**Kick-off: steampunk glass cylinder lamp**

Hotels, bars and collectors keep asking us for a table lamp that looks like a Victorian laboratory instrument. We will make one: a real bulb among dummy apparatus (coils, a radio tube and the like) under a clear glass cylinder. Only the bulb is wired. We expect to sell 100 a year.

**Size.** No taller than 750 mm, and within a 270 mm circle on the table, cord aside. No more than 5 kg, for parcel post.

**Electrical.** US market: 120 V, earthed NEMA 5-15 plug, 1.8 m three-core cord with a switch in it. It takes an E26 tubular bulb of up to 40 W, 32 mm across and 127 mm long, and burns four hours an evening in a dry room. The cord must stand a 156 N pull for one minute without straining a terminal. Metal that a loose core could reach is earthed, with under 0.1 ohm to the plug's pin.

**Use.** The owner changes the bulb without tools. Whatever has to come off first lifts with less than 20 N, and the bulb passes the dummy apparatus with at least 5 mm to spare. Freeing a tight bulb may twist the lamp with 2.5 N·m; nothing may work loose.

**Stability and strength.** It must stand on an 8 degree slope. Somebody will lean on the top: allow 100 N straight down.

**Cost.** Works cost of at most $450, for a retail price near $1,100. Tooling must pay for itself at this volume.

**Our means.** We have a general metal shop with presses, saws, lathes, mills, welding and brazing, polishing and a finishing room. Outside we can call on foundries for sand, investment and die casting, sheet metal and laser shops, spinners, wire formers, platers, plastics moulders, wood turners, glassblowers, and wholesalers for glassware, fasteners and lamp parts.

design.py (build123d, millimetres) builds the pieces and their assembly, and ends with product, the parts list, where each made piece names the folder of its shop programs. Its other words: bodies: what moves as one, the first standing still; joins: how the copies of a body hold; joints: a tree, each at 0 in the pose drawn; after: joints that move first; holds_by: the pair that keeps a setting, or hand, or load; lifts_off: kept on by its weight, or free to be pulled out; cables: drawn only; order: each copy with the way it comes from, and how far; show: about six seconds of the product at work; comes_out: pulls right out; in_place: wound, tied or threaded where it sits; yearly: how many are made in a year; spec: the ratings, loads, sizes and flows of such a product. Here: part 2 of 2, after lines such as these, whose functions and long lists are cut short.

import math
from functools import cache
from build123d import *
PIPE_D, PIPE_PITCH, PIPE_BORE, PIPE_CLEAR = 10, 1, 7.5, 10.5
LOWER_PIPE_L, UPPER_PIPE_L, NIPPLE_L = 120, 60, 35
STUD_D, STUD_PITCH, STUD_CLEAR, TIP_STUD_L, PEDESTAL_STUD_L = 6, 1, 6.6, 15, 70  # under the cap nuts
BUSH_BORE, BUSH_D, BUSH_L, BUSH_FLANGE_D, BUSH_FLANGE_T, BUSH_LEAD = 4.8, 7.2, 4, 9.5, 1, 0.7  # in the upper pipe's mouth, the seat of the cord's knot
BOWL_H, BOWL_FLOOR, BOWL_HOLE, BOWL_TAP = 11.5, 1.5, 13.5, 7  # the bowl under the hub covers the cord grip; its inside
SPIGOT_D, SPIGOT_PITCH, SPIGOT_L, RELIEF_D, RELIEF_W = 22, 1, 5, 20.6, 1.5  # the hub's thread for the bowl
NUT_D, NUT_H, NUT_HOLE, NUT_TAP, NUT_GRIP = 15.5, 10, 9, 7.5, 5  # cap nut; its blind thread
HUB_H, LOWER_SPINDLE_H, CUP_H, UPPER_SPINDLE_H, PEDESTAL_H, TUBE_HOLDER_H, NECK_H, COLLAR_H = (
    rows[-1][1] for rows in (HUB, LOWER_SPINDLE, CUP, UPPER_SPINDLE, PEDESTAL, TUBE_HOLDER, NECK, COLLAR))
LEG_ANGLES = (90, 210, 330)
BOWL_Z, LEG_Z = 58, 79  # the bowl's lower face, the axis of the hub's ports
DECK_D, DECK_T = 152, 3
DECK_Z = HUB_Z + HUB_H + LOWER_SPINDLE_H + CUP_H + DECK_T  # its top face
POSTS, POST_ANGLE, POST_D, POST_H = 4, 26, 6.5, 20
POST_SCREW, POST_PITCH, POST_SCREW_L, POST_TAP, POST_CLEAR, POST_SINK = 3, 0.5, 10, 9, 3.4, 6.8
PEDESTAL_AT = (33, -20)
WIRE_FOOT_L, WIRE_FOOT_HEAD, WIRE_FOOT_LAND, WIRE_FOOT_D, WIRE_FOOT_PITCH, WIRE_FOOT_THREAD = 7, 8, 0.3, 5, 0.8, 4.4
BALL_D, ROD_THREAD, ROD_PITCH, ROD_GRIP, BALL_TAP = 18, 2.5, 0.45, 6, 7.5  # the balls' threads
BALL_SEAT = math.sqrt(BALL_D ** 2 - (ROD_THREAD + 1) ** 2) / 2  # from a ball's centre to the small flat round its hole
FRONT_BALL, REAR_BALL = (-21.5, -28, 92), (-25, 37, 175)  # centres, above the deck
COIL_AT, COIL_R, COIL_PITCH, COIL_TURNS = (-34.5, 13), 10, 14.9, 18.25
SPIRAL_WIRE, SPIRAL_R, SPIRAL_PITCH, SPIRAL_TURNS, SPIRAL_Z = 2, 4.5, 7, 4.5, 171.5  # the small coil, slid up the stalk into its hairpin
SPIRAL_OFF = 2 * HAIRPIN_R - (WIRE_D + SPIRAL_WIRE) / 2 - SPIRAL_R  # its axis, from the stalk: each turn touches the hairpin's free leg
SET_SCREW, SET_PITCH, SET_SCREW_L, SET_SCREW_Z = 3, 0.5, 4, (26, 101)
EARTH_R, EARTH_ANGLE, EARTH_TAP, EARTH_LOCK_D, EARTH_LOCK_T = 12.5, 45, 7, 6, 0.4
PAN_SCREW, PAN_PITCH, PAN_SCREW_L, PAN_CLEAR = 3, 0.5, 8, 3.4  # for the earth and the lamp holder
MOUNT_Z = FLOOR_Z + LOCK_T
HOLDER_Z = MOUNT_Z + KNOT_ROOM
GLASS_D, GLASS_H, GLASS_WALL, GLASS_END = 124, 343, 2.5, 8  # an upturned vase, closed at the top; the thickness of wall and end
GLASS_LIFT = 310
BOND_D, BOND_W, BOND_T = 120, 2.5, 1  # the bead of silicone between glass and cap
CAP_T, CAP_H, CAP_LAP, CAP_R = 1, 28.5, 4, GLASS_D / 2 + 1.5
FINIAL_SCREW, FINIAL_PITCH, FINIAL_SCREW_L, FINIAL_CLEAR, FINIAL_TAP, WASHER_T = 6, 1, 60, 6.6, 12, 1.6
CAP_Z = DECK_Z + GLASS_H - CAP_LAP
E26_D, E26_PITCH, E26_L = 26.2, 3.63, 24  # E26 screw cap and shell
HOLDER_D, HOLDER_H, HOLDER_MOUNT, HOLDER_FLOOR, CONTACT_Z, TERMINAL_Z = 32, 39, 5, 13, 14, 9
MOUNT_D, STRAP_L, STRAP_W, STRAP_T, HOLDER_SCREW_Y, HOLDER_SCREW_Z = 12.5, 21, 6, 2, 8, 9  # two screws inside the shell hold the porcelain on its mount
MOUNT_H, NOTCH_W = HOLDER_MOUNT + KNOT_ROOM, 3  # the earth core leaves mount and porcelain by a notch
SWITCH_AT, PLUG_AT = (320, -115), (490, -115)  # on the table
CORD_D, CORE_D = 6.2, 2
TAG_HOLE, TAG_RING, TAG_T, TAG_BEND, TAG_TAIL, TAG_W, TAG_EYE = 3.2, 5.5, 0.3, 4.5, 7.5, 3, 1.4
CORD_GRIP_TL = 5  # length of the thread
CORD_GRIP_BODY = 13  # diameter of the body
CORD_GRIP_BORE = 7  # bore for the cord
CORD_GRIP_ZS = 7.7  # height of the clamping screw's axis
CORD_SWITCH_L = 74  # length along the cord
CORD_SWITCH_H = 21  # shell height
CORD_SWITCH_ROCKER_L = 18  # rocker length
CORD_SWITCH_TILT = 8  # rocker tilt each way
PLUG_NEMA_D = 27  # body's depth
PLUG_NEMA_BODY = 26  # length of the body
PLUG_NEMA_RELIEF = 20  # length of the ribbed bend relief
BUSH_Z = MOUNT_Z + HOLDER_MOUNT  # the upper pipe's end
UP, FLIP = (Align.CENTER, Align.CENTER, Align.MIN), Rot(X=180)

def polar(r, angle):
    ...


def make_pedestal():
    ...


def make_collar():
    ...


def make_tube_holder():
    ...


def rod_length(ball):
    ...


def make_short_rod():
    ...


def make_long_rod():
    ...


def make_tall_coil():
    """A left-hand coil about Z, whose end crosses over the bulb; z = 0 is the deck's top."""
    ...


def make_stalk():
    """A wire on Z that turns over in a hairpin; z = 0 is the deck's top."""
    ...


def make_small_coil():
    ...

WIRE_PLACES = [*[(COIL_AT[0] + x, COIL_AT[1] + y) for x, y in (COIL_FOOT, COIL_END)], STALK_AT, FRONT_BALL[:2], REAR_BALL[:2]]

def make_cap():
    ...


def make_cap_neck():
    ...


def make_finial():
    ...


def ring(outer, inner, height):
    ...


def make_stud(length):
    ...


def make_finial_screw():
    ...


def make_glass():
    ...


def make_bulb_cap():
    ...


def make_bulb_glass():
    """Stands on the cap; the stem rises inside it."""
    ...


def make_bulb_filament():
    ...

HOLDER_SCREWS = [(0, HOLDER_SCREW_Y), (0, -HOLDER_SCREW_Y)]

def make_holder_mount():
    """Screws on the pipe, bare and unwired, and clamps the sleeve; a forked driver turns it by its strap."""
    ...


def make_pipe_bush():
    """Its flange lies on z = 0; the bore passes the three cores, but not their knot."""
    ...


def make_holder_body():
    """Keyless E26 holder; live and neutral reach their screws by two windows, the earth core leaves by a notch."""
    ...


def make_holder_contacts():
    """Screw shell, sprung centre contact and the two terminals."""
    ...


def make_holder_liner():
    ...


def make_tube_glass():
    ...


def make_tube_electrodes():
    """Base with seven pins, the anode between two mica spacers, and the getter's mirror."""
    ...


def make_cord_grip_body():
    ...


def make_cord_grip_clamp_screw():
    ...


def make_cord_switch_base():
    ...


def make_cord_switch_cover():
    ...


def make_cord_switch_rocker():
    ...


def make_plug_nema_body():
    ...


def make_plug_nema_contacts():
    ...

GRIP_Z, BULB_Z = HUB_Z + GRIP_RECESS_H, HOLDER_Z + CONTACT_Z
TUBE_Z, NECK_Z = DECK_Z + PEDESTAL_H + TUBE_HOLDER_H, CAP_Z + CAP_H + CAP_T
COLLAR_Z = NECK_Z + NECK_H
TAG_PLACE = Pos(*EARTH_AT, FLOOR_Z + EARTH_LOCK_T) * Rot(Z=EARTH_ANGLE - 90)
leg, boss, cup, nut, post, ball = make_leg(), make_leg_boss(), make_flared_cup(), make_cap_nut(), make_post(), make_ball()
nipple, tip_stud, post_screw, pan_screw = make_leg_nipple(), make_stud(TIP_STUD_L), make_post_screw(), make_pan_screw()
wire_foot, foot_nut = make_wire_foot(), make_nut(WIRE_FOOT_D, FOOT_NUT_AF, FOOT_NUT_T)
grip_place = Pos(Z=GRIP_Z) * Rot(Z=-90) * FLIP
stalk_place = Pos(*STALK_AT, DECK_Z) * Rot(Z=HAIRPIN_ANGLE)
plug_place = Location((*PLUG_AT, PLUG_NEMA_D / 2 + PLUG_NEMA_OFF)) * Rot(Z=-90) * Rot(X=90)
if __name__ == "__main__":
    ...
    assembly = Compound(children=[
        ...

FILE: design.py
        Pos(Z=MOUNT_Z) * make_holder_mount(),  # Lamp holder mount-1
        Pos(Z=BUSH_Z) * make_pipe_bush(),  # Pipe bush-1
        *[Pos(*at, HOLDER_Z + HOLDER_SCREW_Z) * pan_screw for at in HOLDER_SCREWS],  # Holder screw
        Pos(Z=HOLDER_Z) * make_holder_body(),  # Lamp holder body-1
        Pos(Z=HOLDER_Z) * make_holder_contacts(),  # Lamp holder contacts-1

        Pos(Z=HOLDER_Z + HOLDER_MOUNT) * make_holder_liner(),  # Lamp holder liner-1
        Pos(Z=BULB_Z) * make_bulb_cap(),  # Bulb cap-1
        Pos(Z=BULB_Z + E26_L) * make_bulb_glass(),  # Bulb glass-1
        Pos(Z=BULB_Z + E26_L) * make_bulb_filament(),  # Bulb filament-1
        Pos(*COIL_AT, DECK_Z) * make_tall_coil(),  # Tall coil-1
        stalk_place * make_stalk(),  # Stalk-1
        stalk_place * Pos(SPIRAL_OFF, 0, SPIRAL_Z) * make_small_coil(),  # Small coil-1
        Pos(*FRONT_BALL[:2], DECK_Z - WIRE_FOOT_L) * make_short_rod(),  # Short rod-1
        Pos(*REAR_BALL[:2], DECK_Z - WIRE_FOOT_L) * make_long_rod(),  # Long rod-1
        *[Pos(*at, DECK_Z - WIRE_FOOT_L) * wire_foot for at in WIRE_PLACES],  # Wire foot
        *[Pos(*at, DECK_Z - DECK_T) * FLIP * foot_nut for at in WIRE_PLACES],  # Foot nut

        *[Pos(x, y, DECK_Z + z - BALL_SEAT) * ball for x, y, z in (FRONT_BALL, REAR_BALL)],  # Ball
        Pos(*PEDESTAL_AT, DECK_Z) * make_pedestal(),  # Pedestal-1
        Pos(*PEDESTAL_AT, DECK_Z - DECK_T - NUT_GRIP) * FLIP * make_stud(PEDESTAL_STUD_L),  # Pedestal stud-1
        Pos(*PEDESTAL_AT, DECK_Z - DECK_T) * FLIP * nut,  # Cap nut-4
        Pos(*PEDESTAL_AT, DECK_Z + PEDESTAL_H) * make_tube_holder(),  # Tube holder-1
        Pos(*PEDESTAL_AT, TUBE_Z) * make_tube_glass(),  # Radio tube glass-1
        Pos(*PEDESTAL_AT, TUBE_Z) * make_tube_electrodes(),  # Radio tube electrodes-1
        Pos(Z=DECK_Z) * make_glass(),  # Glass-1
        Pos(Z=DECK_Z + GLASS_H) * ring(BOND_D, BOND_D - 2 * BOND_W, BOND_T),  # Silicone bead-1
        Pos(Z=CAP_Z) * make_cap(),  # Cap-1
        Pos(Z=NECK_Z) * make_cap_neck(),  # Cap neck-1
        Pos(Z=COLLAR_Z) * make_collar(),  # Ribbed collar-1
        Pos(Z=COLLAR_Z + COLLAR_H) * make_finial(),  # Finial-1
        Pos(Z=CAP_Z + CAP_H - WASHER_T) * ring(12, 6.4, WASHER_T),  # Finial washer-1
        Pos(Z=CAP_Z + CAP_H - WASHER_T) * FLIP * make_finial_screw(),  # Finial screw-1
        grip_place * make_cord_grip_body(),  # Cord grip body-1
        grip_place * make_cord_grip_clamp_screw(),  # Cord grip screw-1
        Pos(*SWITCH_AT) * make_cord_switch_base(),  # Cord switch base-1

        Pos(*SWITCH_AT) * make_cord_switch_cover(),  # Cord switch cover-1
        Pos(*SWITCH_AT) * make_cord_switch_rocker(),  # Cord switch rocker-1
        plug_place * make_plug_nema_body(),  # Plug body-1
        plug_place * make_plug_nema_contacts(),  # Plug blades-1
    ])


def thread(male, d, pitch, start, end):
    return {"male": male, "d": d, "pitch": pitch, "from": start, "to": end}


def along_z(male, start, end, d=PIPE_D, pitch=PIPE_PITCH):
    return thread(male, d, pitch, [0, 0, start], [0, 0, end])


def rod_thread(ball):
    return along_z(True, rod_length(ball), rod_length(ball) - ROD_GRIP, ROD_THREAD, ROD_PITCH)


def made(name, material, finish, **more):
    return {name: {"folder": name.lower().replace(" ", "_"), "material": material, "finish": finish, **more}}


def bought(name, sold_as, material, finish, grams, *threads):
    return {name: {"bought": sold_as, "material": material, "finish": finish, "grams": grams, **({"threads": threads} if threads else {})}}


def pipe(name, length):
    return bought(name, f"threaded lamp tube M10x1 x {length}, zinc plated steel", "zinc steel", "zinc steel", 0.19 * length, along_z(True, 0, length))


def put(*copies, way=(0, 0, 1), travel=40):
    return {"put": list(copies), "from": list(way), "travel": travel}


def each(name, count):
    return [f"{name}-{k + 1}" for k in range(count)]


BAR, SHEET, CAST, LIGHT_BAR, LIGHT_SHEET = "brass C360", "brass C260", "brass CC754S", "aluminium 6061-T6", "aluminium 5052-H32"
ANTIQUE, DARK, VERDIGRIS, DARK_PAINT = "#5b4726 brass", "#33291f brass", "#9a9a62 brass", "#33291f paint"
BROWN = "#2a1510 plastic"
HOLDER = "keyless lamp holder E26, porcelain, screw terminals, card liner, 250 V 660 W"
BULB = "tubular bulb T10 E26, clear, 120 V 40 W"
TUBE = "miniature radio tube, B7G base, an unwired ornament"
GRIP = "threaded cord grip M10 x 1, thread 5 mm, cord 4.5 to 6.8 mm"
SWITCH = "in-line cord switch, 2 A 250 V, two-pole, 3-core cord"
PLUG = "earthed mains plug NEMA 5-15P with a 2 A fuse in its live pole, 1.8 m cord SVT 18/3, 105 C"
DOWN, EAST = (0, 0, -1), (1, 0, 0)
CLAMP_THREAD = [[d / 2, 0, CORD_GRIP_ZS] for d in (CORD_GRIP_BODY, CORD_GRIP_BORE)]
BULB_COPIES = ["Bulb cap-1", "Bulb glass-1", "Bulb filament-1"]
HOLDER_COPIES = ["Lamp holder body-1", "Lamp holder contacts-1", "Lamp holder liner-1"]
SHEATH_Z, SEAT_Z = BUSH_Z - BUSH_L, BUSH_Z + BUSH_FLANGE_T  # the sheath ends under the bush; the bush's upper face
CORD_RUN = [((0, 0, SHEATH_Z), DOWN), ((0, 0, BOWL_Z), DOWN), ((11, 0, 41), (1, 0, -1.1)), ((47, 0, 10), (1, 0, -0.6)),
            ((80, -5, 3.6), EAST), ((127, -15, 17.5), (1, -0.3, 0.35)), ((187, -40, 23), (1, -0.5, -0.1)), ((238, -80, 7), (1, -0.9, -0.4)),
            ((SWITCH_AT[0] - CORD_SWITCH_L / 2, SWITCH_AT[1], CORD_SWITCH_H / 2), EAST)]
# The cord's 1.8 m are drawn short between switch and plug
CORD_TAIL = [((SWITCH_AT[0] + CORD_SWITCH_L / 2, SWITCH_AT[1], CORD_SWITCH_H / 2), EAST), ((PLUG_AT[0] - PLUG_NEMA_BODY - PLUG_NEMA_RELIEF - 40, PLUG_AT[1], PLUG_NEMA_D / 2), EAST)]
# Live and neutral are tied in an underwriter's knot, which sits on the bush and keeps a pull on the cord from the terminals
KNOT_Z = SEAT_Z + 1.5 * CORE_D
KNOT = [((0.8, -0.9, -0.8), (0, 0, 1)), ((2.6, 0.2, 1.1), (0.5, 1, 0.2)), ((0, 3, 0), (-1, 0, -0.5)), ((-2.6, -0.2, -1.1), (0.5, -1, 0.2)),
        ((-0.8, -1.1, 0.8), (0, 0, 1)), ((-2.5, -1, 4.5), (-1, 0, 0))]  # one core's way, from the knot's middle
LIVE, NEUTRAL = ([((1.2 * side, -0.7, SHEATH_Z), (0, 0, 1)), ((1.2 * side, -0.7, SEAT_Z), (0, 0, 1)),
                  *[((side * x, side * y, KNOT_Z + z), (side * u, side * v, w)) for (x, y, z), (u, v, w) in KNOT],
                  ((-9 * side, 0, HOLDER_Z + TERMINAL_Z + 1), (-side, 0, 0))] for side in (-1, 1))
# The earth core is hooked and soldered into its tag. From the upper cup, the column's threads, all bare, dry and tight, carry the earth
# down to the lower cup and the hub; set screws lock the upper spindle to both pipes, and a toothed washer in the lower cup bites the deck.
# Its slack lies once round the mount, so that the porcelain can be wired above the sleeve
TAG_EYE_AT = tuple((TAG_PLACE * Pos(TAG_BEND, 0, TAG_TAIL - TAG_W / 2)).position)
EARTH = [((0, 1.4, SHEATH_Z), (0, 0, 1)), ((0, 1.4, SEAT_Z), (0, 0.3, 1)),
         ((*polar(EARTH_R / 2, EARTH_ANGLE), SEAT_Z + CORE_D / 2), (*polar(1, EARTH_ANGLE), 0)),
         *[((*polar(EARTH_R, angle), TAG_EYE_AT[2]), (*polar(1, angle + 90), 0)) for angle in (90, 170, 250, 330)],
         (TAG_EYE_AT, (*polar(1, EARTH_ANGLE + 90), 0))]
WIRES = ["Tall coil-1", "Tall coil-1", "Stalk-1", "Short rod-1", "Long rod-1"]  # in the order of their feet
THREADLOCKED = [("Upper pipe-1", "Lamp holder mount-1"), ("Finial screw-1", "Finial-1"), ("Pedestal stud-1", "Cap nut-4"), ("Pedestal stud-1", "Tube holder-1"),
                ("Short rod-1", "Ball-1"), ("Long rod-1", "Ball-2"), *zip(each("Post screw", POSTS), each("Post", POSTS)),
                *[pair for pieces in (["Hub-1"] * 3, each("Leg", 3)) for pair in zip(each("Leg nipple", 3), pieces)],
                *[pair for piece in ("Leg", "Cap nut") for pair in zip(each("Tip stud", 3), each(piece, 3))]]

product = {
    "name": "Steampunk glass cylinder lamp",
    "yearly": 100,
    "pieces": {
        **made("Leg", CAST, ANTIQUE),
        **made("Hub", BAR, ANTIQUE, threads=[along_z(True, 0, SPIGOT_L - RELIEF_W, SPIGOT_D, SPIGOT_PITCH)]),
        **made("Hub bowl", BAR, ANTIQUE, threads=[along_z(False, BOWL_H, BOWL_H - BOWL_TAP, SPIGOT_D, SPIGOT_PITCH)]),
        **made("Leg boss", BAR, ANTIQUE),
        **made("Cap nut", BAR, "brass"),
        **made("Lower spindle", BAR, ANTIQUE),
        **made("Flared cup", BAR, DARK),
        **made("Deck", SHEET, DARK),
        **made("Post", BAR, DARK),
        **made("Upper spindle", BAR, "brass"),
        **made("Cog disc", SHEET, DARK),
        **made("Star disc", SHEET, DARK),
        **made("Socket sleeve", SHEET, VERDIGRIS),
        **made("Tall coil", "nickel silver", "nickel silver"),
        **made("Stalk", "nickel silver", "nickel silver"),
        **made("Small coil", "nickel silver", "nickel silver"),
        **made("Wire foot", BAR, DARK, threads=[along_z(True, 0, WIRE_FOOT_THREAD, WIRE_FOOT_D, WIRE_FOOT_PITCH)]),
        **made("Short rod", SHEET, ANTIQUE, threads=[rod_thread(FRONT_BALL)]),
        **made("Long rod", SHEET, ANTIQUE, threads=[rod_thread(REAR_BALL)]),
        **made("Ball", BAR, "brass", threads=[along_z(False, 0, BALL_TAP, ROD_THREAD, ROD_PITCH)]),
        **made("Pedestal", BAR, ANTIQUE),
        **made("Tube holder", BAR, "brass"),
        **made("Cap", LIGHT_SHEET, DARK_PAINT),
        **made("Cap neck", LIGHT_BAR, DARK_PAINT),
        **made("Ribbed collar", BAR, ANTIQUE),
        **made("Finial", CAST, ANTIQUE),
        **pipe("Lower pipe", LOWER_PIPE_L),
        **pipe("Upper pipe", UPPER_PIPE_L),
        **bought("Leg nipple", f"threaded rod M10x1 x {NIPPLE_L}, zinc plated steel", "zinc steel", "zinc steel", 19, along_z(True, 0, NIPPLE_L)),
        "Tip stud": {"bought": f"ROD M{STUD_D}x{TIP_STUD_L}"},
        "Pedestal stud": {"bought": f"ROD M{STUD_D}x{PEDESTAL_STUD_L}"},
        "Foot nut": {"bought": f"ISO4035 M{WIRE_FOOT_D}"},
        "Set screw": {"bought": f"ISO4026 M{SET_SCREW}x{SET_SCREW_L}"},
        "Earth screw": {"bought": f"ISO7045 M{PAN_SCREW}x{PAN_SCREW_L}"},
        "Holder screw": {"bought": f"ISO7045 M{PAN_SCREW}x{PAN_SCREW_L}"},
        "Post screw": {"bought": f"ISO10642 M{POST_SCREW}x{POST_SCREW_L}"},
        "Finial screw": {"bought": f"ISO4762 M{FINIAL_SCREW}x{FINIAL_SCREW_L}"},
        "Finial washer": {"bought": f"ISO7089 M{FINIAL_SCREW}"},
        **bought("Toothed washer", "toothed lock washer DIN 6797 J, 10.5 x 18", "spring steel", "zinc steel", 1),
        **bought("Pipe bush", f"nylon shoulder bush, bore {BUSH_BORE}, shank {BUSH_D} x {BUSH_L}, flange {BUSH_FLANGE_D} x {BUSH_FLANGE_T}, 105 C", "PA6 V0", "white plastic", 0.2),
        **bought("Earth washer", "toothed lock washer DIN 6797 A, 3.2 x 6", "spring steel", "zinc steel", 0.05),
        **bought("Earth tag", "solder tag M3, tail bent up 90 deg", "brass, tinned", "tinned", 0.1),
        **bought("Glass", f"clear cylinder vase {GLASS_D} x {GLASS_H}, ground rim", "glass", "clear", 1040),
        **bought("Silicone bead", "neutral-cure silicone adhesive, 200 C", "silicone", "clear", 2),
        **bought("Lamp holder mount", f"steel hickey M10x1, {MOUNT_H} high, with a side outlet, its strap tapped M3 twice", "zinc steel", "zinc steel", 4, along_z(False, 0, HOLDER_MOUNT),
                 *[thread(False, PAN_SCREW, PAN_PITCH, [*at, MOUNT_H], [*at, MOUNT_H - STRAP_T]) for at in HOLDER_SCREWS]),
        **bought("Lamp holder body", HOLDER, "porcelain", "white", 30),
        **bought("Lamp holder contacts", HOLDER, "brass", "brass", 8, along_z(False, CONTACT_Z + 6, HOLDER_H - 2, E26_D, E26_PITCH)),
        **bought("Lamp holder liner", HOLDER, "card", "#b89868 card", 3),
        **bought("Bulb cap", BULB, "brass", "brass", 6, along_z(True, 6, E26_L, E26_D, E26_PITCH)),
        **bought("Bulb glass", BULB, "glass", "clear", 20),
        **bought("Bulb filament", BULB, "tungsten on a glass stem", "warm white", 3),
        **bought("Radio tube glass", TUBE, "glass", "clear", 6),
        **bought("Radio tube electrodes", TUBE, "nickel", "#4a4038 steel", 4),
        **bought("Cord grip body", GRIP, "pa6", "black plastic", 1.7, along_z(True, 0, -CORD_GRIP_TL),
                 thread(False, 4, 0.7, *CLAMP_THREAD)),
        **bought("Cord grip screw", GRIP, "pa6", "black plastic", 0.1, thread(True, 4, 0.7, *CLAMP_THREAD)),
        **bought("Cord switch base", SWITCH, "pc", BROWN, 12.1),
        **bought("Cord switch cover", SWITCH, "pc", BROWN, 7.5),
        **bought("Cord switch rocker", SWITCH, "pc", BROWN, 2.3),
        **bought("Plug body", PLUG, "pvc", BROWN, 20),
        **bought("Plug blades", PLUG, "brass", "brass", 7),
    },
    "bodies": {"stand": ["Hub-1"],
               "cover": ["Glass-1", "Silicone bead-1", "Cap-1", "Cap neck-1", "Ribbed collar-1", "Finial-1", "Finial washer-1", "Finial screw-1"],
               "bulb": BULB_COPIES,
               "rocker": ["Cord switch rocker-1"]},
    "joins": [*[[*pair, "glue"] for pair in THREADLOCKED],  # medium threadlocker, which a tool can undo
              ["Lamp holder liner-1", "Lamp holder body-1", "press"],
              *[[*pair, "solder"] for pair in zip(WIRES, each("Wire foot", len(WIRES)))],  # soft solder, on the bench; each wire ends flush with its foot
              ["Small coil-1", "Stalk-1", "solder"],  # at every turn
              ["Cap-1", "Silicone bead-1", "glue"], ["Silicone bead-1", "Glass-1", "glue"],
              ["Radio tube glass-1", "Tube holder-1", "glue"]],  # a bed of silicone round the pins, which is not drawn
    "joints": [
        # Until it is off the posts the cover can also be turned round them; only its lift is given
        {"name": "lift", "type": "slide", "on": "stand", "moves": "cover", "at": [0, 0, DECK_Z], "axis": [0, 0, 1], "range": [0, GLASS_LIFT], "lifts_off": True, "comes_out": True, "holds_by": "hand"},
        {"name": "unscrew", "type": "screw", "on": "stand", "moves": "bulb", "at": [0, 0, BULB_Z], "axis": [0, 0, 1], "pitch": E26_PITCH,
         "range": [0, 1980], "comes_out": True, "after": {"lift": GLASS_LIFT}},
        {"name": "switch", "type": "hinge", "on": "stand", "moves": "rocker", "at": [*SWITCH_AT, CORD_SWITCH_H - 0.2 * CORD_SWITCH_ROCKER_L], "axis": [0, 1, 0], "range": [0, 2 * CORD_SWITCH_TILT]}],
    "cables": [{"d": d, "finish": finish, "through": [["stand", at, way] for at, way in run]}
               for d, finish, run in ((CORD_D, BROWN, CORD_RUN), (CORD_D, BROWN, CORD_TAIL), (CORE_D, "black plastic", LIVE),
                                      (CORE_D, "white plastic", NEUTRAL), (CORE_D, "green plastic", EARTH))],
    "order": [  # threaded pieces are screwed along the way given
        {"put": ["Hub-1"]},
        *[step for k, angle in enumerate(LEG_ANGLES, 1) for way in [polar(1, angle)] for step in (
            {"group": f"leg {k}", "steps": [{"put": [f"Leg-{k}"]}, *[put(f"{name}-{k}", way=(-way[0], -way[1], 0)) for name in ("Leg nipple", "Leg boss")]]},
            put(f"@leg {k}", way=(*way, 0)))],  # the legs are turned upright on a flat plate, and the bosses jammed against the hub
        put(*each("Tip stud", 3)), put(*each("Cap nut", 3)),
        put("Lower pipe-1"), put("Lower spindle-1", travel=120),
        put("Flared cup-1", travel=80), put("Toothed washer-3"),  # the cup is tightened to 4 Nm, by a strap wrench on its rim
        {"group": "coil", "steps": [{"put": ["Tall coil-1"]}, put("Wire foot-1", "Wire foot-2", way=DOWN)]},
        {"group": "stalk", "steps": [{"put": ["Stalk-1"]}, put("Small coil-1", way=DOWN, travel=220), put("Wire foot-3", way=DOWN)]},
        *[{"group": f"rod {k}", "steps": [{"put": [WIRES[k + 2]]}, put(f"Wire foot-{k + 3}", way=DOWN), put(f"Ball-{k}")]} for k in (1, 2)],
        {"group": "deck", "steps": [
            {"put": ["Deck-1"]}, put(*each("Post", POSTS)), put(*each("Post screw", POSTS), way=DOWN),
            put("@rod 1"), put("@rod 2"), put("@coil"), put("@stalk"), put(*each("Foot nut", len(WIRES)), way=DOWN),
            put("Pedestal-1"), put("Pedestal stud-1", travel=80), put("Cap nut-4", way=DOWN), put("Tube holder-1"),
            put("Radio tube glass-1", "Radio tube electrodes-1")]},
        put("@deck"), put("Upper spindle-1"), put("Upper pipe-1"),
        put(*each("Set screw", 2), way=(0, 1, 0), travel=10),  # dry, to 0.6 Nm, once the spindle is tight on the deck and the upper pipe is home
        put("Cog disc-1", travel=60), put("Flared cup-2", travel=60),
        put("Toothed washer-1"), put("Star disc-1"), put("Socket sleeve-1"), put("Toothed washer-2", travel=60),
        put("Lamp holder mount-1", travel=60),  # tightened to 3 Nm; only now is the cord fed up, through bowl, grip and column
        put("Pipe bush-1", travel=60),  # slipped over the cores, which are then knotted
        put("Earth washer-1", travel=60), put("Earth tag-1", travel=60), put("Earth screw-1", travel=60),
        put(*HOLDER_COPIES, travel=60), put(*each("Holder screw", 2), travel=60),  # wired above the sleeve, then lowered without turning
        put("Cord grip body-1", "Cord grip screw-1", way=DOWN, travel=25),  # seated hard; the cord is drawn back to its knot, and the screw, drawn open, driven onto it
        put("Hub bowl-1", way=DOWN, travel=25),
        put("Cord switch base-1", "Cord switch cover-1", "Cord switch rocker-1"), put("Plug body-1", "Plug blades-1"),
        put(*BULB_COPIES, travel=30),
        {"group": "cover", "steps": [
            {"put": ["Cap-1"]}, put("Finial washer-1", way=DOWN, travel=60), put("Finial screw-1", way=DOWN, travel=90),
            put("Cap neck-1", travel=70), put("Ribbed collar-1"), put("Finial-1"),
            {"put": ["Silicone bead-1"], "in_place": "poured"},  # laid from a cartridge
            put("Glass-1", way=DOWN)]},
        put("@cover", travel=GLASS_LIFT)],
    "show": [{"move": {"lift": GLASS_LIFT}, "seconds": 1.5}, {"move": {"lift": 0}, "seconds": 1.5},
             {"move": {"switch": 2 * CORD_SWITCH_TILT}, "seconds": 0.5}, {"light": True, "seconds": 2.5}],
    "spec": {"volts": 120, "watts": 40, "size": [None, None, 655], "grams": 4070, "mates": [["Lamp holder contacts-1", "E26"]]},
}
